Clubs, schools and home players need a partner for stroke practice when nobody is there to return the ball. The product is a table tennis ball launcher that stands on the near end of the table and plays one ball after another, with chosen speed, spin and direction. The player sets speeds and sweep on a hand control, and may set height and spin by hand on the launcher. The player must be able to see how many balls are left.

The mains adapter and the hand control already exist as separate units. The launcher is used indoors, for up to an hour at a time, and is carried between table and cupboard with the balls in it.

| Target | Value |
|---|---|
| Yearly volume | 10,000 |
| Balls | 40+ type, 40.0 to 40.6 mm, 2.7 g |
| Store | 120 balls |
| Ball speed | 4 to 15 m/s |
| Rate | up to 80 balls a minute |
| Spin | topspin, backspin, both sidespins and the mixtures halfway between |
| Sweep | powered; both corners of the far end line of a 2,740 x 1,525 mm table, from the middle of the near end; corner to corner between two balls |
| Elevation | 12° down to 25° up |
| Outlet above table, aimed level | 230 to 300 mm |
| Size, aimed straight and level | at most 300 wide, 520 long, 410 mm high |
| Mass, empty | at most 3.5 kg |
| Supply | 12 V, 4 A, plug 5.5 x 2.5 mm |
| Hand control | GX12 four-pin plug; 5 V and serial data |
| Hand pushing the outlet aside | 2.8 N m about the sweep axis, no damage |
| Carrying | full, by the top edge of the ball store |

## Design

## What the table and the balls ask for

With the launcher's rear flush with the table's end, the sweep axis stands 281 mm in from it. A far corner then lies atan(762 / 2,459) = 17.2° aside. I take 20° to each side.

Eighty balls a minute leave 0.75 s for each. A full sweep of 40° at 90°/s takes 0.44 s, which leaves time to start and stop.

120 balls are 120 x 33.5 cm³ = 4.0 litres of ball. Loosely heaped, at 55% filling, they need 7.3 litres. They weigh 0.32 kg, so a full launcher at the mass limit weighs 3.8 kg and hangs on its rim with 38 N.

## Where 120 balls can go

| Choice | Taken | Alternative | Why it loses |
|---|---|---|---|
| Store | behind the head, balls pushed up | above the head, balls fall | 230 outlet + 69 to the top of the wheel + 103 of hopper at 300 wide = 402 mm; 8 mm remain for funnel and feeder |
| Store's width | 272 mm, round | 180 mm, in line with the column | 7.3 litres stand 287 mm high; on a feeder throat at 132 mm that makes 419 mm |
| Spin | two wheels, head rolls by hand | three fixed wheels | a third motor at 0.8 A brings the supply to 4.1 A |
| Sweep | head alone turns | whole launcher on a turntable | about seven times the inertia |

The hopper holds about 7 litres above the funnel's rim and the funnel 1.9 below it, 9 in all. A column in front carries the head, with its outlet 265 mm above the table.

## Getting one ball at a time out of a heap

An acetal rotor with three pockets turns in a well under the funnel. At 30 rpm it delivers 90 balls a minute. Its top is level with a pocketed 40 mm ball, so that ball cannot ram a loose one. A fixed guide peels the ball into a duct that leaves at a tangent, and a low hood keeps the heap off that place. Three leaning coil springs stir the heap.

Dragging the heap takes at most about 3.2 N x 0.6 x 65 mm = 0.12 N m. The gear motor gives 0.7.

The duct has a 43 mm bore, 2.4 mm over the largest ball, and stays full: one ball in at the bottom moves one out at the top. A spring leaf at the inlet stops the queue from running back. An infrared sensor on the riser counts the balls.

## Speed and spin from two wheels

Two 50 mm wheels leave a gap of 38 mm, so a ball is squeezed by 2.0 to 2.6 mm. At 7,000 rpm the tread runs at π x 0.05 x 7,000 / 60 = 18.3 m/s, which leaves room for slip at 15. A ball takes ½ x 0.0027 x 15² = 0.30 J, or 0.4 W at 80 a minute. Each motor gives 8 mN m x 733 rad/s = 5.9 W, so direct drive suffices. The motors enter from opposite sides and balance the head.

A speed difference makes spin, and rolling the head turns the spin's direction. A sprung ball clicks into eight dimples, 45° apart. The head runs on two PTFE rings, and a 55 N wave washer takes out end play. The head's cable rules out endless turning, so a swinging dog stops it half a turn each way.

## Turning the head

The head's estimated 0.6 kg, 130 mm from the axis, has about 0.011 kg m². Reaching 90°/s in 0.1 s takes 0.17 N m. A standard servo through 2:1 gears is rated at 0.5 there. The bracket turns in two plastic bushes about 90 mm apart. The tilt axis lies 67 mm ahead of the pan axis, which keeps the head's corners off the column.

A hand's 2.8 N m puts 2.8 / 0.020 = 140 N on one tooth:

- pinion tooth: 140 / (10 x 1.25 x 0.295) = 38 MPa
- servo spline: 1.4 N m / 2.8 mm = 500 N, over 25 flanks of 3.4 x 0.3 mm = 20 MPa
- flats on the bracket's stub: about 30 MPa

Acetal yields near 65 MPa and carries the stub's 30. Moist PA6 yields near 45, so the pinion's 38, without the notch at the tooth's root, isn't shown to hold: it needs a trial at 2.8 N m, and wider gears or a glass-filled pinion if it fails.

Tilt is held by a rubber washer under a thumb screw. The head's weight asks for about 0.6 x 9.81 x 0.063 = 0.37 N m; 200 N of clamping, on the cheek's raised rim, gives 0.6 x 200 x 9.9 mm = 1.2 N m. A lock plate keeps tilting from turning the knob. Slanted end faces stop the neck at 15° down and 30° up.

## Pieces for 10,000 a year

This volume pays for injection moulds. Most walls are 2.5 mm, with 0.6° of draft on deep faces.

| Pieces | Material | Process |
|---|---|---|
| Base, hatch, tub, column sections, cap, funnel, guides, duct halves, roll collar, head back, shell, carriers, wheel rims, outlet ring | ABS | injection moulded |
| Hopper | smoked clear PC | injection moulded |
| Rotor, pan frame, sector, bracket, neck, stop dog | acetal | injection moulded |
| Pinion, cord clamps | PA6 | injection moulded |
| Tyres | TPE | moulded over the rims |
| Roll rings | PTFE | turned |
| Wheel adapters | brass | turned, flat milled |
| Two ball leaves | spring steel | stamped |
| Stirring springs | spring steel | coiled |
| Lock plate, badge | stainless steel | stamped |
| Friction washer | NBR | die cut |
| Main board | FR4 | etched and soldered |

The duct and the barrel are split lengthwise, because a curved or windowed tube would not leave a mould whole. The two barrel halves are the same piece turned over.

Bought: motors, servo, bushes, ball plunger, shaft coupling, wave washer, sensor, connectors, switch, thumb screw, threaded inserts, a spacer, feet and screws.

## Current, and a cable that must follow the head

Wheels 2 x 0.8 A, feed 0.75 A and the servo's 10 W peak (0.93 A with losses) add up to 3.3 A of the 4 available, a short peak that the board's 3 A resettable fuse rides through. Bridges limit each wheel to 1.5 A and the feed to 1 A. A blocked wheel stops the launcher; a jammed rotor backs off 30°. Both need the controller's firmware, which isn't in the model yet.

One 5 mm, four-core cable runs from the board's hatch through the column's foot to the head. A clamp at each end squeezes its jacket to 3.8 mm, so a tug stays off the plugs. The slack lies inside the column. The servo's extension lead lies in combs on the duct and ends in a socket under the cap.

## Building it, and getting back in

Build upward from the base: duct, lower column, tub, feeder, board on its hatch, middle column, pan drive, cap. The head is built and tried by itself, then pushed on to the bracket. The hopper goes on last.

The board comes out downward on the hatch. The head shell slides off forward over the clamped cable, through a slot open to the rear. Wheels come off with the barrel closed. The cap's two screws face the hopper, which must be emptied first.

## Verdict on each target

| Target | Verdict |
|---|---|
| Volume | met: moulds and dies suit 10,000 |
| Balls | met: narrowest bore 41.2 mm for 40.6 |
| 120 balls, visible | store met: 9 litres for 7.3; sight open: the last 30 or so lie in the white funnel, below the clear hopper, and need a clear funnel and tub or a count on the hand control |
| 4 to 15 m/s | to be tested; tread reaches 18.3 |
| 80 a minute | 90 by gearing; pocket filling to be tested |
| Spin | met: eight directions |
| Sweep | met: 20° for 17.2°; 0.44 s plus 0.1 for ramps, of 0.75 |
| Elevation | met: 15° down for 12°, 30° up for 25° |
| Outlet height | met: 265 mm, within 230 to 300 |
| Size | met: 272 x 468 x 369 mm, of 300 x 520 x 410 |
| Mass | estimated 3.0 of 3.5 kg; to be weighed |
| Supply, control | met in play: 3.3 of 4 A; draw with a wheel starting or blocked to be measured; both sockets at the rear |
| 2.8 N m | stub holds; pinion open; the servo's own gears, 1.4 N m on a 1 N m servo, to be tested, with a slip clutch if they strip |
| Carrying | 23 of PC's 60 MPa in the hopper's skirt with all 38 N on one screw; jerks to be tested |
| One hour | motor temperature to be tested: 9.6 - 5.9 = 3.7 W of heat each, behind vent slots |

Trade-off I accept:

- Short, wide balls are out of reach. At the net the sweep covers 396 of 762 mm to each side, so the player must turn the launcher.

Still open before release:

- The last ball may stay cradled between the stirring springs, whose spacing or lean must then change. Very sticky balls may jam the feeder; the buyer must say whether they count.
- The cable slides through a plain chamfered hole; its wear needs a test, and the hole a smooth bush if it chafes.
- There is no emergency stop. The rear switch cuts all drives, but is out of the player's reach, and fingers can reach the wheels through the 45 mm outlet. A risk assessment must settle which guard or stop to add.

design.py (build123d, millimetres) builds the pieces and their assembly, and ends with product, the parts list, where each made piece names the folder of its shop programs. Its other words: bodies: what moves as one, the first standing still; joins: how the copies of a body hold; joints: a tree, each at 0 in the pose drawn; holds_by: the pair that keeps a setting, or hand, or load; loose: taken away before the rest moves; stops: copies that meet at the end of a range; couples: gears, screws, belts and cables; followers: pushed along until they touch; cables: drawn only; order: each copy with the way it comes from, and how far; show: about six seconds of the product at work; pushed: stays until it is moved on; bends: pressed aside as the other moves; yearly: how many are made in a year; spec: the ratings, loads, sizes and flows of such a product; drives: what moves each axis; tools: tool points with their payload. Part 1 of 4:

FILE: design.py
"""Table tennis ball launcher: round hopper and feeder behind a column, and a two-wheel head that pans, tilts and rolls."""

import math
from functools import cache

from build123d import *


# ---- Moulding and screws
WALL = 2.5
DRAFT = 0.6  # degrees, on deep walls and bosses
SLOPE = math.tan(math.radians(DRAFT))
PLAY = 0.3  # between mouldings
BOSS_D, PILOT_D, CLEAR_D, SINK_D = 6.6, 2.3, 3.2, 6.4  # for 2.9 thread-forming screws
BIG_PILOT_D = 2.8  # for 3.5 screws
PILOT_DEEP = 8.5
WELL_D, WELL_WALL = 7.4, 1.8  # hollow pillar with a screw at its bottom
BALL_D = 40  # ITTF 40+ ball
BORE = 43  # the ball's way from feeder to head
WIRE_D, COMB_GAP, COMB_PITCH, COMB_W, COMB_H = 1.3, 1.1, 2.8, 4, 7  # moulded fingers pinch the wires
CLAMP_L, CLAMP_W, CLAMP_T, CLAMP_HOLES = 19, 7, 3, [(-6, 0), (6, 0)]  # cord clamp at each end of the head cable
CLAMP_RIB, CLAMP_BITE, CLAMP_PILOT = 1.8, 0.6, 14  # a rib below and a tooth above each press so far into the jacket

# ---- Heights
FOOT_H, BASE_Z, LEDGE_Z, SEAM_Z, CAP_Z, TOP_Z = 5, 8, 164.5, 218, 304, 369
AXIS_Z = 265  # barrel
LIP_H, LIP_T = 3, 1.6

# ---- Tub and hopper
TUB_R, WAIST_R, HOPPER_R = 136, 133.9, 135.3
HOPPER_WALL, HOPPER_SKIRT = 3, 5
HOPPER_LUG_W, HOPPER_LUG_T = 12, 3  # the rim screws hold the hopper by these
FLANGE_Z, FLANGE_R = 210, 120.5  # the tub's inner flange
FUNNEL_TOP = FLANGE_Z + WALL
RIM_SCREW_R, RIM_SCREW_ANGLES = 124.7, (-35, 30, 90, 150, 215)
TIE_ANGLES = -48, 228  # two more rim screws tie the column to funnel and tub
PANEL_Y, PANEL_W, PANEL_TOP, PANEL_T = 126, 82, 44, 2  # socket panel at the rear
SOCKET_Z, POWER_X, CONTROL_X, SWITCH_X = 25, -25, -4, 21
SOCKET_HOLE = 12.2  # DC barrel socket M12 and GX12
FOOT_D, FOOT_R, FRONT_FOOT_Y = 22, 124.5, -171
TOE_IN = 6  # the base draws back under the bow

# ---- Column; a pair is a size at BASE_Z and at TOP_Z
SEAM_ANGLE = 40  # from the front to where tub and hopper meet the column
SEAM_OUT, SEAM_ASIDE = (139.8, 138.6), (1.8, -1.6)
SEAM_LIP, SEAM_LIP_R = 2.5, 136.4  # covers the ends of tub and hopper
CORNER_X, CORNER_Y, BOW_Y = (68, 63.2), (-169.5, -160.5), (-190, -181)
FRONT_Y = (-164, -155.5)
BACK_Y = (-62, -65.8)
SIDE_HOLLOW, COLUMN_EDGE_R, LEDGE_R, CAP_EDGE_R = 2.1, 3, 3, 0.9
WINDOW_W, WINDOW_Z = 76, 228  # its edges are the pan's hard stops, 3 degrees past the range
BADGE_W, BADGE_H, BADGE_T, BADGE_R, BADGE_Z = 63, 20, 0.8, 2.5, 97.5
CABLE_D, CABLE_Z, CABLE_HOLE = 5, 15, 7.3  # the hole passes the cable's slim plug
ARCH_W, ARCH_Z = 51, 131  # where the duct enters
COLUMN_SCREWS = [(side * x, y) for x, y in ((38, -56), (74, -77.5)) for side in (-1, 1)]
MIDDLE_SCREWS = [(side * x, y) for x, y in ((54, -142), (57, -93)) for side in (-1, 1)]
FRAME_SCREWS = [(side * 42, y) for y in (-128, -98) for side in (-1, 1)]
CAP_SCREW_X, CAP_SCREW_Z, CAP_TAB_Y = 28, 314, -77

# ---- Feeder
FLOOR_Z, THROAT_Z = 82, 132
TRACK_R, FEED_Y = 42, 12  # the duct leaves the balls' track at a tangent
FEED = (TRACK_R, FEED_Y)
FEED_R, THROAT_R, FUNNEL_R = 64, 65.4, 117
PILLAR_R, PILLAR_Z = 46, 70
ROTOR_R, ROTOR_Z, ROTOR_SKIRT, POCKETS = 60, FLOOR_Z + BALL_D, 19.5, 3  # a ball in its pocket is flush with the top, so it can't ram a loose one
POCKET_LEAD, POCKET_HEEL, POCKET_SWEEP, LOBE_R = 6, 45, 55, 3  # room ahead of the ball; where the pushing wall is swept back, and by what angle
TOWER_R, TOWER_Z, HUB_D, HUB_WELL_D, HUB_WEB = 18, 128, 17, 12, 3
COUPLING_Z, COUPLING_L, COUPLING_D, COUPLING_HEX, COUPLING_HEX_L, COUPLING_GRUB = 89, 18, 11.5, 12, 6, 6  # 12 mm hexagon coupling for a 6 mm shaft
HUB_SEAT = COUPLING_Z + COUPLING_L
SPRING_D, SPRING_WIRE, SPRING_PITCH, SPRING_COILS, SPRING_LEAN = 10, 1.4, 1.6, 35, 40  # the coils lean out and back, and sweep the heap above the throat and the hood
SPRING_L, SPRING_TAIL, EYE_R, EYE_WRAP = SPRING_COILS * SPRING_PITCH + SPRING_WIRE, 24, 2.3, 190
EYE_CIRCLE, EYE_ANGLE, SPRING_TURN = 11, 5, 110  # where the first spring is screwed to the tower; its tail's angle to the radius
JAW_FROM, JAW_L, JAW_T, JAW_H = 5, 5, 2, 2.5  # two jaws flank each tail and one backs its eye, so that the heap can't turn the spring or push it off its screw
GUIDE_X, GUIDE_TIP, GUIDE_TOP = BORE / 2 - TRACK_R, -4, ROTOR_Z - ROTOR_SKIRT - 1
GUIDE_SCREWS = [(GUIDE_X + 7.5, y) for y in (-30, -50)]
HOOD_FROM, HOOD_TO, HOOD_EAR_R, HOOD_EAR_ANGLES = 155, 300, 70.5, (165, 295)
HOOD_Z, HOOD_FALL, HOOD_T, HOOD_LAND, HOOD_RAMP = ROTOR_Z + 3, 1.7, 2.2, 0.8, 8  # loose balls roll up the ramp on to the hood
EXIT_ANGLE, MOUTH_Y = 190, -1

# ---- Duct
PAN_Y = -145
BEND_R, DUCT_Z, DUCT_GAP = 45, 103, 9
DUCT_R = BORE / 2 + WALL
RISER_Y = PAN_Y + BEND_R
LUG_OFF, LUG_T, LUG_BOSS = DUCT_R + 3.4, 3, 9
LEG_X, LEG_YS, LEG_BOSS = 4.2, (-108, -72), 8
MAST_Y, MAST_W, MAST_T, MAST_FOOT, MAST_TOP, MAST_WAY, MAST_EXIT_Z = -84, 14.8, 8, 238, 316, 8.4, 269  # holds the servo's socket up under the cap
JR_SOCKET, JR_PLUG, JR_PITCH, JR_DEEP = (3.8, 10.6, 20), (2.6, 7.9, 14), 2.54, 9  # servo connector: thickness, width, length
JR_TOP = MAST_TOP - 1.5
SENSOR_Z, SENSOR_HOLE_Z = 200, 183
SENSOR_BOARD, SENSOR_EYE, SENSOR_END = (1.6, 14, 32), (7, 10.2, 5.8), 5  # TCRT5000 module: sizes along x, y and z; board beyond the eye
SENSOR_X = BORE / 2 + 0.8 + SENSOR_EYE[0]
PAWL_X, PAWL_Y, PAWL_W, PAWL_T = -30, -6, 8, 0.25  # a one-way leaf in the inlet holds the queue where the rotor's lobe leaves it
PAWL_ARM, PAWL_TIP, PAWL_DIP, PAWL_RISE, PAWL_WINDOW = 35.5, 4, 31, 59, (12, 43)  # the window's ends count from the leaf's screw
DUCT_COMBS = [(10, -72, 50), (23, -82, 150), (23, -82, 205)]  # the fingers' tips

# ---- Pan; the bracket's own z runs forward from the pan axis
PAN_RANGE, PAN_POSE = 20, -3.5
DRUM_R, DRUM_H, DRUM_BACK = 37, 35.5, 8  # the drum reaches DRUM_H above and below the barrel
UPPER_BUSH, LOWER_BUSH = (12, 14, 9, 20), (8, 10, 7.5, 15)  # bore, outside, length, flange
STUB_PLAY, STUB_FLATS, LOWER_STUB_L = 0.15, 8.5, 7
STUB_D = UPPER_BUSH[0] - STUB_PLAY
FRAME_T, GEAR_Z, GEAR_W, PINION_WELL, PINION_WELL_D = 4, 313, 10, 4, 11
MODULE, PINION_TEETH, SECTOR_TEETH, SECTOR_SPAN, BACKLASH = 1.25, 16, 32, 7, 0.05  # the two gears are drafted opposite ways, which adds 0.2 of backlash
SERVO_Y = PAN_Y + MODULE * (PINION_TEETH + SECTOR_TEETH) / 2
SERVO_Z = GEAR_Z + GEAR_W + 11.8
SERVO_PEG_D, SPLINE_L, MARK_R = 4.3, 3.4, 0.6

# ---- Tilt and roll; the own z of neck and head runs forward from the tilt axis, their y up
TILT_ARM, TILT_DOWN, TILT_UP = 67, 15, 30  # the arm keeps the head's corners off the column at every pan, tilt and roll
CHEEK_IN, CHEEK_X, CHEEK_R, CHEEK_FLOOR, CHEEK_RIM = 21.7, 30, 11, 24.4, 2.2
INSERT_D, INSERT_L, INSERT_BOSS_D, INSERT_X = 6, 6, 10.4, 30.7  # M5 heat-set insert
FRICTION_BORE = INSERT_BOSS_D - 0.3  # the rubber washer is stretched over its boss, and stays there
EAR_X, EAR_T, EAR_R, EAR_FLARE = 31.5, 3.5, 12, 1
LOCK_T, LOCK_W, LOCK_TAIL, LOCK_ARM, LOCK_TAB, LOCK_BEND_R, LOCK_CORNER = 1, 17.4, 7, 13.7, 8, 1, 3
M5_CLEAR, SLEEVE_D, SLEEVE_L = 5.3, 10, 5
DISC_R, DISC_Z, DISC_T = 37.5, 14, 3
JOURNAL_D, NECK_END = 48.1, 48  # at the disc; the journal has its draft
RING_SEAT, RING_TIGHT, RING_FLANGE, RING_L, RING_T, RING_PLAY = 52, 0.08, 56, 7, 1, 0.2
SLEEVE_FROM, SLEEVE_TO, SLEEVE_R = 18, 36.4, 28.5
WAVE_ID, WAVE_OD, WAVE_T, WAVES, WAVE_PRESSED = 48, 57, 0.5, 3, 0.2  # 3.5 high when free: its 55 N hold the head square on the rear ring
COLLAR_Z, COLLAR_TO, COLLAR_R, COLLAR_FLANGE_R, COLLAR_SCREW_Z, COLLAR_PAD = 39.2, 47.6, 28.2, 31.5, 44.3, 29.8
KEY_W, KEY_Z = 6, 44
DETENT_R, DETENTS, DIMPLE_DEEP, DETENT_GAP, DETENT_PRESSED = 33, 8, 1.05, 0.15, 0.32  # the gap is set on the plunger's thread
STOP_IN, STOP_R, STOP_HALF = 33, 38, 6
STOP_SWING = 2 * STOP_HALF  # the dog's swing gives the head its full turn

# ---- Head
HEAD_BACK, HEAD_CORNER, HEAD_BOW, MOUTH = 16, 93.5, 115, 120
HEAD_BACK_X, HEAD_CORNER_X, HEAD_BACK_H, HEAD_BOW_H = 68.5, 53.5, 88.2, 87.1  # half widths and heights
BEVEL_H, BEVEL_W, HEAD_CORNER_R, HEAD_EDGE_R = 4.5, 3.2, 4.5, 1.5
SCOOP_R, SCOOP_DEEP = 32, 10.7
NOSE_R, NOSE_ROOT_R, NOSE_BLEND, BARREL_R, MUZZLE_R = 34.7, 36.5, 3, 24.5, 22.6
TRIM_IN, TRIM_OUT, TRIM_T, TRIM_KEY = 26.5, 32.2, 1.2, 1
COVER_Z, COVER_W, COVER_H = 28, 125.5, 170.2
SHELL_SCREWS, SHELL_BOSS_Z = [(x, y) for x in (-28, 28) for y in (-74, 74)], 92
VENT_X, VENT_PITCH, VENT_L = 42, 6, 16
EXIT_X, EXIT_Z, EXIT_D = 45, 44, 7.6  # the cable comes in through the underside
EXIT_FLARE, EXIT_EDGE = 3.5, 0.6  # its slot is open to the rear, so that the shell slides over the clamped cable: degrees a side, and chamfer
HEAD_CLAMP_Y = -77
TAB_Y, TAB_T, TAB_HALF, TAB_GUSSET = -39.5, 1.9, 9, 7  # carries the cable's socket
HEAD_COMBS = [[(53, y, 0) for y in (-10, 14)], [(32.5, -52, 180), *[(x, -64, 90) for x in (12, -12, -42)]]]  # x, y and turn, on the ways to the upper and the lower motor

# ---- Wheels
CARRIER_Z, CARRIER_BORE, CARRIER_R, FLARE_Z = 48.7, 41.2, 23.4, 86  # the narrow bore centres the ball on the wheels
CARRIER_SCREWS = [(42, y) for y in (-14, 14)]
WHEEL_Z, WHEEL_D, WHEEL_W, WHEEL_GAP = 72, 50, 15, 38
WHEEL_Y = (WHEEL_D + WHEEL_GAP) / 2
MOTOR_X, PLATE_R = 11, 16.5
JOIN_Y, JOIN_Z = 28.4, 102
RIM_R, RIM_T = 20, 2
ADAPTER_D, SPIGOT_D, SPIGOT_FLAT, SHAFT_BORE = 8, 5.95, 2.4, 2.28
ADAPTER_EDGE = 0.3
ADAPTER_FROM, SHOULDER, ADAPTER_FLAT_FROM, ADAPTER_TO, ADAPTER_THREAD = 3, 9, 10.5, 19, 6.5  # along the motor's shaft
LEAF_X, LEAF_Z, LEAF_W, LEAF_T, LEAF_BEND_R, LEAF_HOLE = 30, 98, 6, 0.3, 2, 3
LEAF_TAIL, LEAF_FLAT, LEAF_ARM, LEAF_TIP, LEAF_DIP, LEAF_RISE = 4.5, 5, 31.5, 8, 23, 30

# ---- Board
BOARD_AT, BOARD_Z, BOARD_W, BOARD_H, BOARD_T, BOARD_R = (-60, 28), 16, 84, 60, 1.6, 3
HATCH_W, HATCH_H, HATCH_R, HATCH_RIM, HATCH_LEDGE, HATCH_AHEAD = 90, 100, 3, 3.5, 9, 9  # board and cord clamp come out downward on the hatch
HATCH_AT = BOARD_AT[0], BOARD_AT[1] - HATCH_AHEAD
HATCH_HOLES = [(x, side * (HATCH_H - HATCH_LEDGE) / 2) for x in (-28, 28) for side in (-1, 1)]
BOARD_HOLES = [(x, y) for x in (-38, 38) for y in (-26, 26)]
PLUGS = {"Power": ("VH", 2, 6, 23.5, 0), "Control": ("PH", 4, -6, -25, 0), "Head": ("XH", 4, 37, -1.5, 90), "Feed": ("XH", 2, 37, 17, 0),
         "Servo": ("XH", 3, 17.5, -25, 0), "Sensor": ("PH", 3, 5, -25, 0)}  # series, ways, x, y, turn
JST = {"VH": (3.96, 5.8, 9.7, 9.7, 16.5), "XH": (2.5, 4.9, 5.8, 7, 9.8), "PH": (2, 3.9, 4.5, 6, 8)}  # pitch, length beyond the pins, width, height, height with the plug
JST_HOLES, JST_PEG = {"VH": 1.7, "XH": 1, "PH": 0.75}, (-3.48, 3.4)  # the VH header has a polarising peg
CLAMP_ON_HATCH, JACKET_END = (34, -33, 19.5), 8  # the head cable's jacket ends so far behind the clamp's middle

# ---- Balls
HEAP_R, HEAP_Z, HEAP_STACKS, HEAP_ROWS, HEAP_GAP = 110, 231.4, 15, 3, 106  # stacks along the wall; the column takes the gap, in degrees
HEAP_BALLS = 100
SERVED_AT, SHOT = (0, -0.6, 54.3), 160  # a ball waits at the leaf

ON_BASE = (Align.CENTER, Align.CENTER, Align.MIN)
UNDER = (Align.CENTER, Align.CENTER, Align.MAX)


def polar(radius, angle, centre=(0, 0)):
    return centre[0] + radius * math.cos(math.radians(angle)), centre[1] + radius * math.sin(math.radians(angle))


def facing(origin, way):
    return Location(Plane(origin, z_dir=way))


def post(d, root, tip):
    """A drafted boss, or the core pin of a hole, along z; d is its diameter at the tip."""
    long = abs(tip - root)
    return Solid.make_cone(d / 2 + long * SLOPE, d / 2, long, Plane((0, 0, root), z_dir=(0, 0, tip - root)))


def pin(d, z0, z1):
    return Solid.make_cylinder(d / 2, abs(z1 - z0), Plane((0, 0, min(z0, z1))))


def cone(r0, z0, r1, z1, centre=(0, 0)):
    return Solid.make_cone(r0, r1, z1 - z0, Plane((*centre, z0)))


def block(x0, x1, y0, y1, z0, z1):
    return Solid.make_box(x1 - x0, y1 - y0, z1 - z0, Plane((x0, y0, z0)))


def turned(points, angle=360):
    """A section of (radius, z) points, revolved about z."""
    with BuildPart() as body:
        with BuildSketch(Plane.XZ):
            Polygon(*points, align=None)
        revolve(axis=Axis.Z, revolution_arc=angle)
    return body.part


def segment(r0, r1, z0, z1, middle, half):
    """Part of a ring, reaching half degrees to each side of the angle middle."""
    return turned([(r0, z0), (r1, z0), (r1, z1), (r0, z1)], 2 * half).rotate(Axis.Z, middle - half)


def wire_comb(slots, high=COMB_H):
    """Fingers that stand along z; the wires run between them along y."""
    with BuildPart() as comb:
        with BuildSketch():
            with GridLocations(COMB_PITCH, 1, slots + 1, 1):
                Rectangle(COMB_PITCH - COMB_GAP, COMB_W)
        extrude(amount=high, taper=DRAFT)
    return comb.part


def leaf_spring(wide, thick, arm, tip, dip, rise):
    """A strip that is screwed down at the origin; its arm dips along +x to a crest, and its tip rises again."""
    with BuildPart() as leaf:
        with BuildSketch(Plane.XZ):
            with BuildLine():
                crest = polar(arm, -dip, (LEAF_FLAT, thick / 2))
                FilletPolyline((-LEAF_TAIL, thick / 2), (LEAF_FLAT, thick / 2), crest, polar(tip, rise, crest), radius=LEAF_BEND_R + thick / 2)
            trace(line_width=thick)
        extrude(amount=wide / 2, both=True)
        add(pin(LEAF_HOLE, -1, 1), mode=Mode.SUBTRACT)
    return leaf.part


def clamp_seat(floor):
    """Two bosses for a cord clamp and the rib between them; the cable runs along y through the origin."""
    top = CABLE_D / 2
    with BuildPart() as seat:
        with BuildSketch(Plane.XY.offset(CLAMP_BITE - top)):
            Rectangle(math.dist(*CLAMP_HOLES), CLAMP_RIB)
        extrude(amount=floor + top - CLAMP_BITE, taper=-DRAFT)
        with Locations(*CLAMP_HOLES):
            add(post(BOSS_D, floor, top))
            add(post(PILOT_D - 0.1, top, top - CLAMP_PILOT), mode=Mode.SUBTRACT)
    return seat.part


def make_cord_clamp():
    with BuildPart() as clamp:
        with BuildSketch(Plane.XY.offset(CLAMP_T)):
            SlotOverall(CLAMP_L, CLAMP_W)
            with Locations(*CLAMP_HOLES):
                Circle(CLEAR_D / 2, mode=Mode.SUBTRACT)
        extrude(amount=-CLAMP_T, taper=DRAFT)
        with BuildSketch():  # tooth
            Rectangle(CABLE_D, CLAMP_RIB)
        extrude(amount=-CLAMP_BITE, taper=20)
    return clamp.part


# ======== Column
def lean(pair, z):
    return pair[0] + (pair[1] - pair[0]) * (z - BASE_Z) / (TOP_Z - BASE_Z)


def seam(out, aside):
    """A point out from the tub's middle along the right seam, and aside from it toward the rear."""
    return polar(aside, SEAM_ANGLE, polar(out, SEAM_ANGLE - 90))


def both_sides(points):
    return [*points, *[(-x, y) for x, y in reversed(points)]]


def column_plan(z, inset=0, lips=False):
    out, aside, back = lean(SEAM_OUT, z), lean(SEAM_ASIDE, z), lean(BACK_Y, z)
    face = aside - SEAM_LIP
    corner = lean(CORNER_X, z), lean(CORNER_Y, z)
    rear = seam((face * math.sin(math.radians(SEAM_ANGLE)) - back) / math.cos(math.radians(SEAM_ANGLE)), face)
    edge = [seam(out, aside), seam(SEAM_LIP_R, aside), seam(SEAM_LIP_R, face)] if lips else [seam(out - 0.8, face)]
    with BuildSketch() as plan:
        with BuildLine():
            ThreePointArc((-corner[0], corner[1]), (0, lean(BOW_Y, z)), corner)
            SagittaArc(corner, edge[0], SIDE_HOLLOW)
            Polyline(both_sides([*edge, rear]))
            SagittaArc((-edge[0][0], edge[0][1]), (-corner[0], corner[1]), SIDE_HOLLOW)
        make_face()
        if inset:
            offset(amount=-inset, kind=Kind.INTERSECTION)
        rows = plan.vertices().group_by(Axis.Y, tol_digits=2)
        fillet(rows[0], max(4.5 - inset, 1))
        fillet(rows[-1], max(7 - inset, 1))
        fillet(plan.vertices().sort_by(Axis.X)[:1] + plan.vertices().sort_by(Axis.X)[-1:], 1.2)
    return plan.sketch


@cache
def column_body(z0, z1, inset=0, lips=False):
    """The column between two heights: bowed under the ledge, flat above it."""
    ledge, high = LEDGE_Z - inset, TOP_Z + 10
    with BuildPart() as body:
        loft([Pos(0, 0, z) * column_plan(z, inset, lips) for z in (z0, z1)], ruled=True)
        if z1 > ledge:
            with BuildSketch(Plane.YZ) as step:
                Polygon((-200, ledge), (lean(FRONT_Y, ledge) + inset, ledge), (lean(FRONT_Y, high) + inset, high), (-200, high), align=None)
                fillet(step.vertices().group_by(Axis.Y)[0].sort_by(Axis.X)[-1], LEDGE_R + inset)
            extrude(amount=100, both=True, mode=Mode.SUBTRACT)
            if lips:
                front = body.faces().filter_by(GeomType.PLANE).filter_by(lambda f: f.normal_at().Y < -0.99)[0]
                fillet(front.edges().filter_by(lambda e: abs(e.center().X) > 50), COLUMN_EDGE_R)
    return body.part


def column_inside(z, inset):
    """The section above the ledge, drawn in by inset."""
    with BuildSketch() as plan:
        add(column_plan(z, inset))
        split(bisect_by=Plane((0, lean(FRONT_Y, z) + inset, 0), z_dir=(0, 1, 0)))
    return plan.sketch


def column_lip(z):
    """The upstand that locates the next section."""
    with BuildPart() as lip:
        with BuildSketch(Plane.XY.offset(z)):
            add(column_inside(z, WALL + PLAY))
            add(column_inside(z, WALL + PLAY + LIP_T), mode=Mode.SUBTRACT)
        extrude(amount=LIP_H)
    return lip.part


@cache
def column_gap(z0, z1):
    """The opening that tub and hopper leave for the column."""
    way = Vector(0, (lean(SEAM_ASIDE, z1) - lean(SEAM_ASIDE, z0)) / math.sin(math.radians(SEAM_ANGLE)), z1 - z0)
    with BuildPart() as gap:
        with BuildSketch(Plane.XY.offset(z0)):
            Polygon(*both_sides([seam(out, lean(SEAM_ASIDE, z0) - SEAM_LIP + PLAY) for out in (200, 100)]), align=None)
        extrude(amount=way.length, dir=way.normalized())
    return gap.part


def arch(width, y0, y1, top):
    """A drafted notch in a wall, open to the base."""
    with BuildPart() as notch:
        with BuildSketch(Plane.XZ.offset(-y1)) as shape:
            Polygon(*both_sides([(width / 2 + top * SLOPE, 0), (width / 2, top)]), align=None)
            fillet(shape.vertices().group_by(Axis.Y)[-1], 3)
        extrude(amount=y1 - y0)
    return notch.part


def duct_arch():
    return arch(ARCH_W, BACK_Y[0] - 7, BACK_Y[0] + 2, ARCH_Z)


def badge_plane():
    """The flat that the badge is glued on: it has the least draft, and runs out of the bow at the badge's top edge, so that it needs no slide."""
    top = BADGE_Z + BADGE_H / 2
    return Plane((0, lean(BOW_Y, top) - SLOPE * BADGE_H / 2, BADGE_Z), x_dir=(1, 0, 0), z_dir=(0, -1, SLOPE))


TIE_SCREWS, TIE_Z = [polar(RIM_SCREW_R, angle) for angle in TIE_ANGLES], FLANGE_Z - PILOT_DEEP - 2
LOWER_SEAT_Z = SEAM_Z + 1 - LOWER_BUSH[2]


def make_lower_column():
    deck, seat = SEAM_Z - WALL, LOWER_BUSH[1] / 2
    with BuildPart() as column:
        add(column_body(BASE_Z, SEAM_Z, lips=True))
        for x, y in COLUMN_SCREWS:  # lugs inside the tub
            with BuildSketch(Plane.XY.offset(BASE_Z)):
                with Locations(Location((x, y), -90 if abs(x) < 50 else -90 - math.copysign(90 - SEAM_ANGLE, x))):
                    Circle(BOSS_D / 2 + 0.1)
                    Rectangle(8, 3, align=(Align.MIN, Align.CENTER))
            extrude(amount=PILOT_DEEP, taper=DRAFT)
        with BuildSketch(Plane.XY.offset(TIE_Z)):  # lugs under the funnel's rim
            with Locations(*[Location((x, y), -90 - math.copysign(90 - SEAM_ANGLE, x)) for x, y in TIE_SCREWS]):
                Circle(BOSS_D / 2 + 0.1)
                Rectangle(8, 3, align=(Align.MIN, Align.CENTER))
        extrude(amount=FLANGE_Z - TIE_Z, taper=DRAFT)
        add(column_body(BASE_Z - 1, deck, WALL), mode=Mode.SUBTRACT)
        with Locations(*TIE_SCREWS):
            add(post(PILOT_D, FLANGE_Z, FLANGE_Z - PILOT_DEEP), mode=Mode.SUBTRACT)
        with Locations(*COLUMN_SCREWS):
            add(post(PILOT_D, BASE_Z, BASE_Z + PILOT_DEEP), mode=Mode.SUBTRACT)
        add(duct_arch(), mode=Mode.SUBTRACT)
        add(column_lip(SEAM_Z))
        with Locations(*MIDDLE_SCREWS):
            add(post(BOSS_D, deck, SEAM_Z - PILOT_DEEP))
            add(post(PILOT_D, SEAM_Z, SEAM_Z - PILOT_DEEP), mode=Mode.SUBTRACT)
        with BuildSketch(Plane.XY.offset(deck)):  # ribs from the front wall carry the lower pan bush
            with Locations((0, lean(FRONT_Y, deck) + 1.5)), GridLocations(2 * seat + 3, 1, 2, 1):
                Rectangle(1.7, 12, align=(Align.CENTER, Align.MIN))
        extrude(amount=-10, taper=DRAFT)
        with Locations((0, PAN_Y)):
            add(post(2 * seat + 4.6, deck, LOWER_SEAT_Z))
            add(turned([(0, LOWER_SEAT_Z), (seat - 0.045, LOWER_SEAT_Z), (seat + 0.015, SEAM_Z - 0.4), (seat + 0.4, SEAM_Z), (0, SEAM_Z)]), mode=Mode.SUBTRACT)
        with BuildSketch(Plane.XY.offset(SEAM_Z)):  # way for the duct, with the servo's lead in one corner
            with Locations((0, RISER_Y - 6)):
                RectangleRounded(2 * DUCT_R + 2, 63, 1.5)
        extrude(amount=-WALL, mode=Mode.SUBTRACT)
        with BuildSketch(badge_plane()):
            Rectangle(BADGE_W, BADGE_H + 0.2)
        extrude(amount=BADGE_T, mode=Mode.SUBTRACT)
        with Locations(facing((0, BOW_Y[0], CABLE_Z), (0, 1, 0))):
            add(pin(CABLE_HOLE, -1, WALL + 2), mode=Mode.SUBTRACT)
            add(cone(CABLE_HOLE / 2 + 1, -0.5, CABLE_HOLE / 2 - 0.2, 0.7), mode=Mode.SUBTRACT)  # the cable slides here
    return column.part


def pan_window():
    with BuildPart() as window:
        with BuildSketch(Plane.XZ.offset(-PAN_Y - 11)) as shape:
            Polygon(*both_sides([(WINDOW_W / 2, WINDOW_Z), (WINDOW_W / 2 + 0.9, CAP_Z + 4)]), align=None)
            fillet(shape.vertices().group_by(Axis.Y)[0], 2)
        extrude(amount=28)
    return window.part


def middle_well():
    return post(WELL_D, CAP_Z, SEAM_Z + WALL)


def make_middle_column():
    deck = CAP_Z - WALL
    with BuildPart() as column:
        add(column_body(SEAM_Z, CAP_Z, lips=True))
        chamfer(column.faces().sort_by(Axis.Z)[0].edges(), 0.4)  # shadow line of the seam
        add(column_body(SEAM_Z - 1, deck, WALL), mode=Mode.SUBTRACT)
        add(column_lip(CAP_Z))
        add(pan_window(), mode=Mode.SUBTRACT)
        with Locations(*MIDDLE_SCREWS):
            add(post(WELL_D + 2 * WELL_WALL, deck, SEAM_Z))
            add(middle_well(), mode=Mode.SUBTRACT)
            add(pin(CLEAR_D, SEAM_Z, deck), mode=Mode.SUBTRACT)
        with Locations(*FRAME_SCREWS):
            add(post(BOSS_D, deck, CAP_Z - PILOT_DEEP))
            add(post(PILOT_D, CAP_Z, CAP_Z - PILOT_DEEP), mode=Mode.SUBTRACT)
        with BuildSketch(Plane.XY.offset(CAP_Z)):  # the duct's mast comes through here
            with Locations((0, MAST_Y)):
                RectangleRounded(MAST_T + 2, MAST_W + 2, 1)
        extrude(amount=-WALL, taper=-15, mode=Mode.SUBTRACT)
        reach = lean(BACK_Y, CAP_SCREW_Z) - WALL - 0.1 - CAP_TAB_Y
        for x in (-CAP_SCREW_X, CAP_SCREW_X):  # tabs for the cap's screws
            add(block(x - 7, x + 7, CAP_TAB_Y, BACK_Y[0], CAP_Z, CAP_Z + LIP_H), mode=Mode.SUBTRACT)
            with BuildSketch(Plane.XY.offset(CAP_Z)):
                with Locations((x, CAP_TAB_Y - 1.2)):
                    Rectangle(12, 2.4)
            extrude(amount=CAP_SCREW_Z + 5.5 - CAP_Z, taper=DRAFT)
            with Locations(facing((x, CAP_TAB_Y, CAP_SCREW_Z), (0, 1, 0))):
                add(post(BOSS_D, -1, reach))
                add(post(PILOT_D, reach, 0), mode=Mode.SUBTRACT)
    return column.part


def make_top_cap():
    with BuildPart() as cap:
        add(column_body(CAP_Z, TOP_Z, lips=True))
        chamfer(cap.faces().sort_by(Axis.Z)[0].edges(), 0.4)  # shadow line of the seam
        fillet(cap.faces().sort_by(Axis.Z)[-1].edges(), CAP_EDGE_R)
        add(column_body(CAP_Z - 1, TOP_Z - WALL, WALL), mode=Mode.SUBTRACT)
        for x in (-CAP_SCREW_X, CAP_SCREW_X):
            with Locations(facing((x, lean(BACK_Y, CAP_SCREW_Z), CAP_SCREW_Z), (0, 1, 0))):
                add(pin(CLEAR_D, -WALL - 1, 1), mode=Mode.SUBTRACT)
                add(pin(SINK_D, -0.6, 1), mode=Mode.SUBTRACT)
    return cap.part


def make_badge():
    with BuildPart() as badge:
        with BuildSketch():
            RectangleRounded(BADGE_W, BADGE_H, BADGE_R)
        extrude(amount=BADGE_T)
    return badge.part


# ======== Base, tub and hopper
PILLARS = [polar(PILLAR_R, angle, FEED) for angle in (60, 180, 300)]
RIM_SCREWS = [polar(RIM_SCREW_R, angle) for angle in RIM_SCREW_ANGLES]
LEG_SCREWS = [(x, y) for x in (-LEG_X, LEG_X) for y in LEG_YS]
BOARD_SCREWS, HATCH_SCREWS = ([(at[0] + x, at[1] + y) for x, y in holes] for at, holes in ((BOARD_AT, BOARD_HOLES), (HATCH_AT, HATCH_HOLES)))
FEET = [*(polar(FOOT_R, 45 + 90 * k) for k in range(4)), (0, FRONT_FOOT_Y)]
SINK = 1  # of the screw heads under the base


def pillar_well():
    return post(WELL_D, FOOT_H, PILLAR_Z - WALL)


def make_base_plate():
    lip_r = TUB_R - WALL - PLAY
    with BuildPart() as base:
        loft([Pos(0, y, z) * column_plan(BASE_Z, 1.5) for y, z in ((TOE_IN, FOOT_H), (0, BASE_Z - 1), (0, BASE_Z))], ruled=True)
        add(pin(2 * TUB_R, FOOT_H, BASE_Z))
        with BuildSketch(Plane.XY.offset(BASE_Z)):  # lip inside the tub and ribs
            for radius in (lip_r, 90):
                Circle(radius)
                Circle(radius - LIP_T, mode=Mode.SUBTRACT)
            with PolarLocations(0, 4, 22.5, 180):
                Rectangle(2 * lip_r - LIP_T, LIP_T)
            add(column_plan(BASE_Z, -1), mode=Mode.SUBTRACT)
            with Locations(*COLUMN_SCREWS):
                Circle(BOSS_D, mode=Mode.SUBTRACT)
            with Locations((0, PANEL_Y - 14)):
                Rectangle(PANEL_W + 6, 30, align=(Align.CENTER, Align.MIN), mode=Mode.SUBTRACT)
            with Locations(HATCH_AT):  # rim of the hatch; its ends reach over the opening
                RectangleRounded(HATCH_W + 2 * HATCH_RIM, HATCH_H + 2 * HATCH_RIM, HATCH_R + HATCH_RIM)
                RectangleRounded(HATCH_W - 1, HATCH_H - 2 * HATCH_LEDGE, HATCH_R, mode=Mode.SUBTRACT)
        extrude(amount=LIP_H)
        with BuildSketch(Plane.XY.offset(FOOT_H)):
            with Locations(HATCH_AT):
                RectangleRounded(HATCH_W + 2 * PLAY, HATCH_H + 2 * PLAY, HATCH_R + PLAY)
        extrude(amount=BASE_Z - FOOT_H, mode=Mode.SUBTRACT)
        with BuildSketch(Plane.XY.offset(BASE_Z)):  # lip inside the column
            add(column_plan(BASE_Z, WALL + PLAY))
            add(column_plan(BASE_Z, WALL + PLAY + LIP_T), mode=Mode.SUBTRACT)
            Rectangle(ARCH_W, 160, mode=Mode.SUBTRACT)
        extrude(amount=LIP_H)
        with Locations(*PILLARS):  # these carry the feeder
            add(post(WELL_D + 2 * WELL_WALL, BASE_Z, PILLAR_Z))
            add(pillar_well(), mode=Mode.SUBTRACT)
            add(pin(CLEAR_D, BASE_Z, PILLAR_Z), mode=Mode.SUBTRACT)
        with Locations(*HATCH_SCREWS):
            add(post(BOSS_D, BASE_Z, BASE_Z + PILOT_DEEP))
            add(post(PILOT_D - 0.1, BASE_Z + PILOT_DEEP, BASE_Z), mode=Mode.SUBTRACT)
        with Locations(*COLUMN_SCREWS, *LEG_SCREWS):
            add(pin(CLEAR_D, FOOT_H, BASE_Z), mode=Mode.SUBTRACT)
            add(pin(SINK_D, FOOT_H, FOOT_H + SINK), mode=Mode.SUBTRACT)
        with BuildSketch(Plane.XY.offset(BASE_Z)):  # socket panel, with a buttress at each end
            inner = PANEL_Y - PANEL_T - (SOCKET_Z - BASE_Z) * SLOPE
            Polygon(*both_sides([(PANEL_W / 2 - 2.4, inner), (PANEL_W / 2 - 2.4, inner - 9), (PANEL_W / 2, inner - 9), (PANEL_W / 2, PANEL_Y + 1)]), align=None)
        extrude(amount=PANEL_TOP - BASE_Z, taper=DRAFT)
        add(block(-PANEL_W / 2 - 1, PANEL_W / 2 + 1, PANEL_Y, PANEL_Y + 2, BASE_Z, PANEL_TOP), mode=Mode.SUBTRACT)
        extrude(panel_holes(), amount=PANEL_T + 1, dir=(0, -1, 0), mode=Mode.SUBTRACT)
    return base.part


def make_board_hatch():
    with BuildPart() as hatch:
        with BuildSketch(Plane.XY.offset(FOOT_H)):
            RectangleRounded(HATCH_W, HATCH_H, HATCH_R)
            with Locations(*HATCH_HOLES):
                Circle(CLEAR_D / 2, mode=Mode.SUBTRACT)
            with Locations((0, HATCH_AHEAD)), GridLocations(2 * VENT_PITCH, 2 * VENT_L - 6, 5, 2):
                SlotOverall(VENT_L, 2.5, rotation=90, mode=Mode.SUBTRACT)
        extrude(amount=BASE_Z - FOOT_H)
        with Locations(*HATCH_HOLES):
            add(pin(SINK_D, FOOT_H, FOOT_H + SINK), mode=Mode.SUBTRACT)
        with Locations((0, HATCH_AHEAD)), Locations(*BOARD_HOLES):
            add(post(BOSS_D, BASE_Z, BOARD_Z))
            add(post(PILOT_D, BOARD_Z, BOARD_Z - 9), mode=Mode.SUBTRACT)
        with Locations(CLAMP_ON_HATCH):
            add(clamp_seat(BASE_Z - CLAMP_ON_HATCH[2]))
    return hatch.part


def panel_holes():
    with BuildSketch(Plane.XZ.offset(-PANEL_Y)) as holes:
        with Locations((POWER_X, SOCKET_Z)):
            Circle(SOCKET_HOLE / 2)
            Rectangle(SOCKET_HOLE + 1, DC_PANEL_SOCKET_FLATS + 0.2, mode=Mode.INTERSECT)
        with Locations((CONTROL_X, SOCKET_Z)):
            Circle(SOCKET_HOLE / 2)
        with Locations((SWITCH_X, SOCKET_Z)):
            Rectangle(ROCKER_SWITCH_CUT_L, ROCKER_SWITCH_CUT_W)
    return holes.sketch


def tub_r(z):
    return TUB_R + (WAIST_R - TUB_R) * (z - BASE_Z) / (SEAM_Z - BASE_Z)


def panel_arch():
    return arch(PANEL_W - 8, PANEL_Y, TUB_R + 2, PANEL_TOP - 2)


def make_tub():
    under = FLANGE_Z - WALL
    with BuildPart() as tub:
        add(turned([(TUB_R, BASE_Z), (WAIST_R + 0.01, SEAM_Z - 0.5), (WAIST_R - 0.5, SEAM_Z), (WAIST_R - WALL + 0.2, SEAM_Z), (WAIST_R - WALL + 0.1, FLANGE_Z),
                    (FLANGE_R, FLANGE_Z), (FLANGE_R, under), (tub_r(under) - WALL, under), (TUB_R - WALL, BASE_Z)]))
        add(column_gap(BASE_Z - 1, SEAM_Z + 1), mode=Mode.SUBTRACT)
        add(panel_arch(), mode=Mode.SUBTRACT)
        add([segment(FLANGE_R - 1, WAIST_R - WALL - 1, under - 1, FLANGE_Z + 1, angle, 4) for angle in TIE_ANGLES], mode=Mode.SUBTRACT)  # room for the column's lugs
        with Locations(*RIM_SCREWS):
            add(post(BOSS_D, under, FLANGE_Z - PILOT_DEEP))
            add(post(PILOT_D, FLANGE_Z, FLANGE_Z - PILOT_DEEP), mode=Mode.SUBTRACT)
    return tub.part


def hopper_room():
    inner = WAIST_R - HOPPER_WALL
    return turned([(0, FUNNEL_TOP), (inner - 1.9, FUNNEL_TOP), (inner - 1.8, SEAM_Z + 2), (inner, SEAM_Z + 5), (HOPPER_R - HOPPER_WALL, TOP_Z), (0, TOP_Z)])


def make_hopper():
    skirt = WAIST_R - WALL - 0.1
    with BuildPart() as hopper:
        add(turned([(0, SEAM_Z - HOPPER_SKIRT), (skirt - 0.3, SEAM_Z - HOPPER_SKIRT), (skirt, SEAM_Z), (WAIST_R, SEAM_Z), (HOPPER_R, TOP_Z), (0, TOP_Z)]))
        add(hopper_room(), mode=Mode.SUBTRACT)
        add(column_gap(FLANGE_Z, TOP_Z + 1), mode=Mode.SUBTRACT)
        with BuildSketch(Plane.XY.offset(FUNNEL_TOP)):  # lugs on the funnel's rim
            with Locations(*[Location(place, angle) for place, angle in zip(RIM_SCREWS, RIM_SCREW_ANGLES)]):
                RectangleRounded(2 * (skirt - 1.2 - RIM_SCREW_R), HOPPER_LUG_W, 1)
                Circle(CLEAR_D / 2, mode=Mode.SUBTRACT)
        extrude(amount=HOPPER_LUG_T, taper=DRAFT)
    return hopper.part


# ======== Feeder
HOOD_SCREWS = [polar(HOOD_EAR_R, angle) for angle in HOOD_EAR_ANGLES]
SPRING_SEATS = [Rot(0, 0, EYE_ANGLE + 120 * k) * Pos(EYE_CIRCLE, 0, TOWER_Z) * Rot(0, 0, SPRING_TURN) for k in range(3)]
COIL = Pos(SPRING_TAIL, -EYE_R, SPRING_WIRE / 2) * Rot(SPRING_LEAN, 0, 0) * Pos(0, (SPRING_D - SPRING_WIRE) / 2, -SPRING_WIRE / 2)  # from the spring's eye
FEED_MOTOR_TURN = 90


def feed_motor_screws():
    return [polar(GEAR_MOTOR_SPUR_RING / 2, angle, polar(GEAR_MOTOR_SPUR_OFF, FEED_MOTOR_TURN - 90)) for angle in (0, 120, 240)]


@cache
def funnel_body(grow):
    """The room for the balls, grown by a thickness: a well, and a cone up to the rim."""
    throat, rim = THROAT_Z - 0.6 * grow, FUNNEL_TOP - 0.6 * grow
    with BuildPart() as body:
        add(cone(FEED_R + grow, FLOOR_Z - grow, THROAT_R + grow, throat, FEED))
        with BuildSketch(Plane.XY.offset(throat)):
            with Locations(FEED):
                Circle(THROAT_R + grow)
        with BuildSketch(Plane.XY.offset(rim)):
            Circle(FUNNEL_R + grow)
        loft(ruled=True)
    return body.part


def hood_seat(grow):
    with BuildPart() as seat:
        with BuildSketch(Plane.XY.offset(HOOD_Z - grow)):
            with Locations(FEED), Locations(*[Location(polar(HOOD_EAR_R - 7, angle), angle) for angle in HOOD_EAR_ANGLES]):
                SlotCenterToCenter(14, 10 + 2 * grow)
        extrude(amount=40, taper=-1)
    return seat.part


def funnel_exit():
    """The window from the well into the duct."""
    top = DUCT_Z + DUCT_R + 0.6
    with BuildPart() as window:
        with BuildSketch(Plane.XY.offset(FLOOR_Z - 4)):
            Polygon(polar(30, EXIT_ANGLE - 0.3, FEED), polar(80, EXIT_ANGLE - 0.3, FEED), (-40, -62), (DUCT_R + 1, -62), (DUCT_R + 1, -20), align=None)
        extrude(amount=top - FLOOR_Z + 4, taper=DRAFT)
        lean_in = (THROAT_R - FEED_R) / (THROAT_Z - FLOOR_Z)
        add(cone(FEED_R - 0.2 - 5 * lean_in, FLOOR_Z - 5, THROAT_R - 0.2, THROAT_Z, FEED), mode=Mode.SUBTRACT)
    return window.part


def make_funnel():
    under = FLOOR_Z - WALL
    with BuildPart() as funnel:
        add(funnel_body(WALL))
        add(pin(2 * (WAIST_R - WALL - PLAY), FLANGE_Z, FUNNEL_TOP))
        add(hood_seat(WALL))
        with Locations(FEED), Locations(*HOOD_SCREWS):
            add(post(BOSS_D + 0.6, HOOD_Z - 0.5, HOOD_Z - PILOT_DEEP - 1.5))
        add(funnel_body(0), mode=Mode.SUBTRACT)
        add(hood_seat(0), mode=Mode.SUBTRACT)
        add(funnel_exit(), mode=Mode.SUBTRACT)
        add(column_body(THROAT_Z, SEAM_Z, -1), mode=Mode.SUBTRACT)
        add(column_gap(FLANGE_Z - 5, SEAM_Z), mode=Mode.SUBTRACT)
        with Locations(*RIM_SCREWS, *TIE_SCREWS):
            add(pin(CLEAR_D, FLANGE_Z, FUNNEL_TOP), mode=Mode.SUBTRACT)
        with Locations(*PILLARS):
            add(post(BOSS_D, under, PILLAR_Z))
            add(post(PILOT_D, PILLAR_Z, under), mode=Mode.SUBTRACT)
        with Locations(FEED):
            add(pin(GEAR_MOTOR_SPUR_BOSS + 0.3, under, FLOOR_Z), mode=Mode.SUBTRACT)
            with Locations(*feed_motor_screws()):
                add(pin(3.4, under, FLOOR_Z), mode=Mode.SUBTRACT)
            with Locations(*GUIDE_SCREWS):
                add(post(BOSS_D, under, FLOOR_Z - PILOT_DEEP - 1.5))
                add(post(PILOT_D, FLOOR_Z, FLOOR_Z - PILOT_DEEP), mode=Mode.SUBTRACT)
            with Locations(*HOOD_SCREWS):
                add(post(PILOT_D, HOOD_Z, HOOD_Z - PILOT_DEEP), mode=Mode.SUBTRACT)
    return funnel.part


def pocket_plan():
    """Open toward +x; the ball travels toward +y."""
    r = BORE / 2
    heel = POCKET_HEEL, -r
    with BuildSketch() as plan:
        Polygon((TRACK_R - r, -r), heel, polar(30, -POCKET_SWEEP, heel), (ROTOR_R + 5, r + POCKET_LEAD), (TRACK_R - r, r + POCKET_LEAD), align=None)
        fillet(plan.vertices().group_by(Axis.X)[1], LOBE_R)
        fillet(plan.vertices().group_by(Axis.X)[0], r)
    return plan.sketch


def rotor_plan(inset=0):
    with BuildSketch() as plan:
        Circle(ROTOR_R)
        with PolarLocations(0, POCKETS):
            add(pocket_plan(), mode=Mode.SUBTRACT)
        fillet(plan.vertices().filter_by(lambda v: math.hypot(v.X, v.Y) > ROTOR_R - 0.1), LOBE_R)
        if inset:
            offset(amount=-inset)
    return plan.sketch


def rotor_body(inset=0):
    """Lobes and tower, drawn in by inset."""
    foot = Plane.XY.offset(ROTOR_Z - ROTOR_SKIRT)
    with BuildPart() as body:
        extrude(foot * rotor_plan(inset), amount=ROTOR_SKIRT - inset)
        draft(body.faces().sort_by(Axis.Z)[1:-1], foot, 1)
        add(post(2 * (TOWER_R - inset - 0.3), ROTOR_Z - inset, TOWER_Z - inset))
    return body.part


def make_feed_rotor():
    mouth = HUB_SEAT - COUPLING_HEX_L
    with BuildPart() as rotor:
        add(rotor_body())
        fillet(rotor.faces().sort_by(Axis.Z)[-1].edges(), 2)
        add(rotor_body(2.2), mode=Mode.SUBTRACT)
        add(post(HUB_D, TOWER_Z - 1, mouth))
        with BuildSketch(Plane.XY.offset(mouth)):  # socket for the coupling's hexagon
            RegularPolygon(COUPLING_HEX / 2 + 0.13, 6, major_radius=False)
        extrude(amount=COUPLING_HEX_L, taper=DRAFT, mode=Mode.SUBTRACT)
        add(post(HUB_WELL_D, TOWER_Z, HUB_SEAT + HUB_WEB), mode=Mode.SUBTRACT)
        add(pin(4.4, HUB_SEAT, HUB_SEAT + HUB_WEB), mode=Mode.SUBTRACT)
        with BuildSketch(*[Plane(seat).offset(-0.5) for seat in SPRING_SEATS]):  # jaws
            with Locations((JAW_FROM + JAW_L / 2, -EYE_R)), GridLocations(1, SPRING_WIRE + 0.1 + JAW_T, 1, 2):
                Rectangle(JAW_L, JAW_T)
            with Locations((-EYE_R - (SPRING_WIRE + 0.1 + JAW_T) / 2, 0)):
                Rectangle(JAW_T, JAW_L)
        extrude(amount=JAW_H + 0.5, taper=DRAFT)
        with Locations(*SPRING_SEATS):  # a boss under each spring's eye
            add(post(6, -1, -PILOT_DEEP))
            add(post(PILOT_D, 0, -PILOT_DEEP), mode=Mode.SUBTRACT)
    return rotor.part


def make_stirring_spring():
    with BuildPart() as spring:
        with Locations(COIL):
            add(pin(SPRING_D, 0.1, SPRING_L))
            add(pin(SPRING_D - 2 * SPRING_WIRE, 0, SPRING_L), mode=Mode.SUBTRACT)
        with BuildLine(Plane.XY.offset(SPRING_WIRE / 2)) as tail:
            eye = CenterArc((0, 0), EYE_R, 270 - EYE_WRAP, EYE_WRAP)
            PolarLine(eye @ 1, SPRING_TAIL - 1.5, 0)
        with BuildSketch(Plane(tail.line @ 0, z_dir=tail.line % 0)):
            Circle(SPRING_WIRE / 2)
        sweep(path=tail.line)
    return spring.part

def stripper_plan():
    """The wall that peels a ball out of its pocket, in line with the duct's side."""
    with BuildSketch() as plan:
        Polygon((GUIDE_X, -70), (GUIDE_X + WALL, -70), (GUIDE_X + WALL, GUIDE_TIP), (GUIDE_X + 1.2, GUIDE_TIP), (GUIDE_X, GUIDE_TIP - 6), align=None)
        Circle(FEED_R - 0.5, mode=Mode.INTERSECT)
    return plan.sketch


def make_lower_guide():
    with BuildPart() as guide:
        with BuildSketch(Plane.XY.offset(FLOOR_Z)):
            with Locations((GUIDE_X + 0.5, -24)):
                RectangleRounded(12, 46, 2, align=(Align.MIN, Align.MAX))
            Circle(FEED_R - 0.8, mode=Mode.INTERSECT)
            with Locations(*GUIDE_SCREWS):
                Circle(CLEAR_D / 2, mode=Mode.SUBTRACT)
        extrude(amount=WALL)
        extrude(Pos(0, 0, FLOOR_Z) * stripper_plan(), amount=GUIDE_TOP - FLOOR_Z, taper=DRAFT)
    return guide.part


def hood_roof(r0, r1, below, above, angle=360):
    """A layer about the hood's sloping underside."""
    height = lambda r: HOOD_Z - HOOD_FALL * (THROAT_R - r) / (THROAT_R - TOWER_R)
    return turned([(r0, height(r0) - below), (r1, height(r1) - below), (r1, height(r1) + above), (r0, height(r0) + above)], angle)


def make_upper_guide():
    """A low hood over the exit: it keeps the heap off the ball that is being peeled out, and that ball down."""
    fall = math.degrees(math.atan(HOOD_FALL / (THROAT_R - TOWER_R)))
    edge = Rot(0, 0, HOOD_FROM) * Pos(THROAT_R, 0, HOOD_Z) * Rot(0, -fall, 0)
    with BuildPart() as hood:
        add(hood_roof(TOWER_R + 1.5, THROAT_R - 0.5, 0, HOOD_T, HOOD_TO - HOOD_FROM).rotate(Axis.Z, HOOD_FROM))
        with BuildSketch(Plane(edge * Plane.YZ.location)):  # ramp
            Polygon((-1, HOOD_LAND), (0, HOOD_LAND), (2 * HOOD_RAMP, 2 * HOOD_T - HOOD_LAND), (-1, 2 * HOOD_T), align=None)
        extrude(amount=-THROAT_R, mode=Mode.SUBTRACT)
        with BuildSketch(Plane.XY.offset(HOOD_Z)):
            with Locations(*[Location(polar(HOOD_EAR_R - 2, angle), angle) for angle in HOOD_EAR_ANGLES]):
                SlotCenterToCenter(4, 9)
            with Locations(*HOOD_SCREWS):
                Circle(CLEAR_D / 2, mode=Mode.SUBTRACT)
        extrude(amount=WALL)
    return hood.part


# ======== Duct
LOW_BEND, TOP_BEND = (RISER_Y + BEND_R, DUCT_Z + BEND_R), (PAN_Y, AXIS_Z - BEND_R)  # centres, as y and z
DUCT_LUGS = [((LOW_BEND[0] + 3, DUCT_Z - LUG_OFF), 90), (polar(BEND_R + LUG_OFF, 200, LOW_BEND), 20), ((RISER_Y - LUG_OFF, 190), 0), ((RISER_Y + LUG_OFF, 170), 180),
             ((MAST_Y - MAST_W / 2 - 3.4, 280), 0), (polar(BEND_R + LUG_OFF, 72, TOP_BEND), 252)]  # place, and the way to the pipe

PAWL = Plane((PAWL_X, PAWL_Y, DUCT_Z), x_dir=(0, -1, 0), z_dir=(-1, 0, 0))


@cache
def duct_pipe(radius):
    with BuildPart() as pipe:
        with BuildLine(Plane.YZ) as path:
            Line((MOUTH_Y + 2, DUCT_Z), (LOW_BEND[0], DUCT_Z))
            CenterArc(LOW_BEND, BEND_R, 270, -90)
            Line((RISER_Y, LOW_BEND[1]), (RISER_Y, TOP_BEND[1]))
            CenterArc(TOP_BEND, BEND_R, 0, 90)
        with BuildSketch(Plane((0, MOUTH_Y + 2, DUCT_Z), x_dir=(0, 0, 1), z_dir=(0, -1, 0))):
            Circle(radius)
        sweep(path=path.line)
    return pipe.part


def mast_room(side, grow=0):
    """Between the halves of the mast: the lead's channel, and the pocket that traps its socket."""
    thick, wide, long = JR_SOCKET
    with BuildPart() as room:
        with BuildSketch(Plane.YZ):
            with Locations((MAST_Y, MAST_FOOT + WALL)):
                Rectangle(MAST_WAY + 2 * grow, MAST_TOP - MAST_FOOT, align=(Align.CENTER, Align.MIN))
            with Locations((MAST_Y, JR_TOP - long / 2)):
                Rectangle(wide + 0.2 + 2 * grow, long + 0.2 + 2 * grow)
        extrude(amount=side * (thick / 2 + 0.05 + grow))
    return room.part


def duct_half(side):
    """The half on the -x or +x side; the screws pass through the left one into the right one."""
    lug = LUG_BOSS if side > 0 else LUG_T
    with BuildPart() as half:
        add(duct_pipe(DUCT_R))
        split(bisect_by=Plane.YZ, keep=Keep.TOP if side > 0 else Keep.BOTTOM)
        with BuildSketch(Plane.YZ):
            for place, way in DUCT_LUGS:
                with Locations(Location(place, way)):
                    Circle(BOSS_D / 2)
                    Rectangle(7.5, 3, align=(Align.MIN, Align.CENTER))
        extrude(amount=side * lug, taper=DRAFT)
        with BuildSketch(Plane.YZ):  # leg
            Polygon((LEG_YS[0] - 4, BASE_Z), (LEG_YS[1] + 4, BASE_Z), (LEG_YS[1] + 4, DUCT_Z), (LEG_YS[0] - 4, DUCT_Z + 6), align=None)
        extrude(amount=side * 2.2)
        with BuildSketch(Plane.YZ):
            with Locations(*[(y, BASE_Z + 1) for y in (LEG_YS[0] + 9, LEG_YS[1] - 9)]):
                Rectangle(1.8, DUCT_Z - BASE_Z + 4, align=(Align.CENTER, Align.MIN))
        extrude(amount=side * 10, taper=DRAFT)
        with BuildSketch(Plane.XY.offset(BASE_Z)):
            with Locations(*[(side * LEG_X, y) for y in LEG_YS]):
                Circle(BOSS_D / 2)
                with Locations((-side * LEG_X / 2, 0)):
                    Trapezoid(BOSS_D + 0.2, LEG_X, 90 - math.degrees(math.atan(0.1 / LEG_X)), rotation=-side * 90)
                Circle(PILOT_D / 2, mode=Mode.SUBTRACT)
        extrude(amount=LEG_BOSS)
        with BuildSketch(Plane.YZ) as mast:
            with Locations((MAST_Y, MAST_TOP)):
                Rectangle(MAST_W, MAST_TOP - MAST_FOOT, align=(Align.CENTER, Align.MAX))
            chamfer(mast.vertices().group_by(Axis.Y)[-1], 1)
        extrude(amount=side * MAST_T / 2, taper=DRAFT)
        add(mast_room(side) - duct_pipe(DUCT_R), mode=Mode.SUBTRACT)
        if side > 0:
            with BuildSketch(Plane.YZ):  # the lead leaves the mast
                with Locations((MAST_Y, MAST_EXIT_Z)):
                    RectangleRounded(MAST_WAY - 2, 14, 1)
            extrude(amount=MAST_T, mode=Mode.SUBTRACT)
            for tip, y, z in DUCT_COMBS:
                root = max(tip - 2 * COMB_H, 1)
                with Locations(Location(Plane.YZ.offset(root)) * Pos(y, z)):
                    add(wire_comb(2, tip - root))
            with Locations(facing((0, RISER_Y, SENSOR_HOLE_Z), (1, 0, 0))):  # boss and window for the ball sensor
                add(post(BOSS_D, BORE / 2 - 1, SENSOR_X))
                add(post(PILOT_D, SENSOR_X, DUCT_R - 0.6), mode=Mode.SUBTRACT)
            with BuildSketch(Plane.YZ.offset(BORE / 2 - 2)):
                with Locations((RISER_Y, SENSOR_Z)):
                    Rectangle(SENSOR_EYE[1] + PLAY, SENSOR_EYE[2] + PLAY)
            extrude(amount=2 * WALL, taper=-1, mode=Mode.SUBTRACT)
        else:
            with Locations(facing((0, PAWL_Y, DUCT_Z), (-1, 0, 0))):  # boss and window for the pawl
                add(post(BOSS_D, BORE / 2 - 1, -PAWL_X))
                add(post(PILOT_D, -PAWL_X, DUCT_R - 0.6), mode=Mode.SUBTRACT)
            with BuildSketch(PAWL.offset(PAWL_X + BORE / 2 - 2)):
                with Locations((PAWL_WINDOW[0], 0)):
                    RectangleRounded(PAWL_WINDOW[1] - PAWL_WINDOW[0], PAWL_W + 1.2, 1, align=(Align.MIN, Align.CENTER))
            extrude(amount=2 * WALL, taper=-1, mode=Mode.SUBTRACT)
        add(duct_pipe(BORE / 2), mode=Mode.SUBTRACT)
        with Locations(*[facing((0, *place), (side, 0, 0)) for place, _ in DUCT_LUGS]):
            add(post(PILOT_D if side > 0 else CLEAR_D, 0, lug), mode=Mode.SUBTRACT)
        with BuildSketch(Plane.XY.offset(TOP_BEND[1] + 10)):  # the outlet ends short of the pan axis
            Polygon(*both_sides([(30, PAN_Y - 5), (30, PAN_Y + DUCT_GAP + 30 * SLOPE)]), align=None)
            Polygon((-30, PAN_Y + DUCT_GAP + 30 * SLOPE), (0, PAN_Y + DUCT_GAP), (30, PAN_Y + DUCT_GAP + 30 * SLOPE), align=None, mode=Mode.SUBTRACT)
        extrude(amount=80, mode=Mode.SUBTRACT)
        with BuildSketch(Plane.XY.offset(DUCT_Z - DUCT_R - 1)):  # the inlet follows the well
            with Locations(FEED):
                Circle(THROAT_R + PLAY)
            Polygon((-30, MOUTH_Y - 0.5), (0, MOUTH_Y), (0, MOUTH_Y + 9), (-30, MOUTH_Y + 9), align=None)
        extrude(amount=2 * DUCT_R + 2, mode=Mode.SUBTRACT)
    return half.part


def make_left_duct():
    return duct_half(-1)


def make_right_duct():
    return duct_half(1)


def make_duct_pawl():
    return leaf_spring(PAWL_W, PAWL_T, PAWL_ARM, PAWL_TIP, PAWL_DIP, PAWL_RISE)


# ======== Pan drive
FRAME_TOP, UPPER_SEAT_Z = CAP_Z + FRAME_T, CAP_Z + UPPER_BUSH[2] - 1
SERVO_BOSS_FROM = SERVO_Z - 11  # hollow below


def servo_holes(diagonal):
    """Two ear holes: screws take the diagonal 1, and pegs that set the gears' distance the diagonal -1."""
    middle = HOBBY_SERVO_AX - HOBBY_SERVO_CL / 2
    return [(middle + side * HOBBY_SERVO_HX / 2, SERVO_Y + diagonal * side * HOBBY_SERVO_HY / 2) for side in (-1, 1)]


def make_pan_frame():
    ears = SERVO_Z - HOBBY_SERVO_ET
    (x, front), (_, back) = FRAME_SCREWS[1], FRAME_SCREWS[-1]
    seat = UPPER_BUSH[1] / 2
    with BuildPart() as frame:
        with BuildSketch(Plane.XY.offset(CAP_Z)) as plan:
            Polygon(*both_sides([(12, PAN_Y - 8.8), (x + 5.5, front - 5), (x + 5.5, back + 5.5)]), align=None)
            fillet(plan.vertices(), 5)
            with Locations(*FRAME_SCREWS):
                Circle(CLEAR_D / 2, mode=Mode.SUBTRACT)
        extrude(amount=FRAME_T)
        with Locations(*FRAME_SCREWS):
            add(pin(SINK_D, FRAME_TOP - SINK, FRAME_TOP), mode=Mode.SUBTRACT)
        with Locations((0, PAN_Y)):  # seat of the upper pan bush
            add(post(2 * seat + 3.4, FRAME_TOP, UPPER_SEAT_Z))
            add(turned([(0, CAP_Z), (seat + 0.4, CAP_Z), (seat + 0.03, CAP_Z + 0.4), (seat - 0.045, UPPER_SEAT_Z), (0, UPPER_SEAT_Z)]), mode=Mode.SUBTRACT)
        with Locations(*servo_holes(-1)):
            add(post(7, FRAME_TOP, ears))
            add(turned([(0, ears), (SERVO_PEG_D / 2, ears), (SERVO_PEG_D / 2, SERVO_Z - 0.2), (SERVO_PEG_D / 2 - 0.6, SERVO_Z + 0.8), (0, SERVO_Z + 0.8)]))
            add(post(3.8, CAP_Z, ears - 2), mode=Mode.SUBTRACT)
        with Locations(*servo_holes(1)):
            add(post(7, FRAME_TOP, ears))
            add(post(BIG_PILOT_D - 0.1, ears, SERVO_BOSS_FROM), mode=Mode.SUBTRACT)
            add(post(4, CAP_Z, SERVO_BOSS_FROM), mode=Mode.SUBTRACT)
        with BuildSketch(Plane.XY.offset(FRAME_TOP)):
            with Locations((0, back - 4)):
                Rectangle(2 * x - 12, LIP_T)
        extrude(amount=LIP_H)
    return frame.part


def gear_teeth(teeth, count):
    """Count involute teeth (20 degrees) on their root circle, about +x."""
    pitch = MODULE * teeth / 2
    base, root, tip = pitch * math.cos(math.radians(20)), pitch - 1.25 * MODULE, pitch + MODULE
    involute = lambda r: math.tan(math.acos(min(base / r, 1))) - math.acos(min(base / r, 1))
    half = lambda r: math.degrees((math.pi * MODULE - BACKLASH) / 4 / pitch + involute(pitch) - involute(r))
    radii = max(base, root - 0.2), pitch, tip
    with BuildSketch() as tooth:
        with BuildLine():
            for side in (-1, 1):
                ThreePointArc(*[polar(r, side * half(r)) for r in radii])
            Line(polar(tip, -half(tip)), polar(tip, half(tip)))
            Polyline(polar(radii[0], -half(radii[0])), polar(root - 0.6, -half(radii[0])), polar(root - 0.6, half(radii[0])), polar(radii[0], half(radii[0])))
        make_face()
    with BuildSketch() as wheel:
        add([tooth.sketch.rotate(Axis.Z, 360 / teeth * (k - (count - 1) / 2)) for k in range(count)])
    return wheel.sketch, root
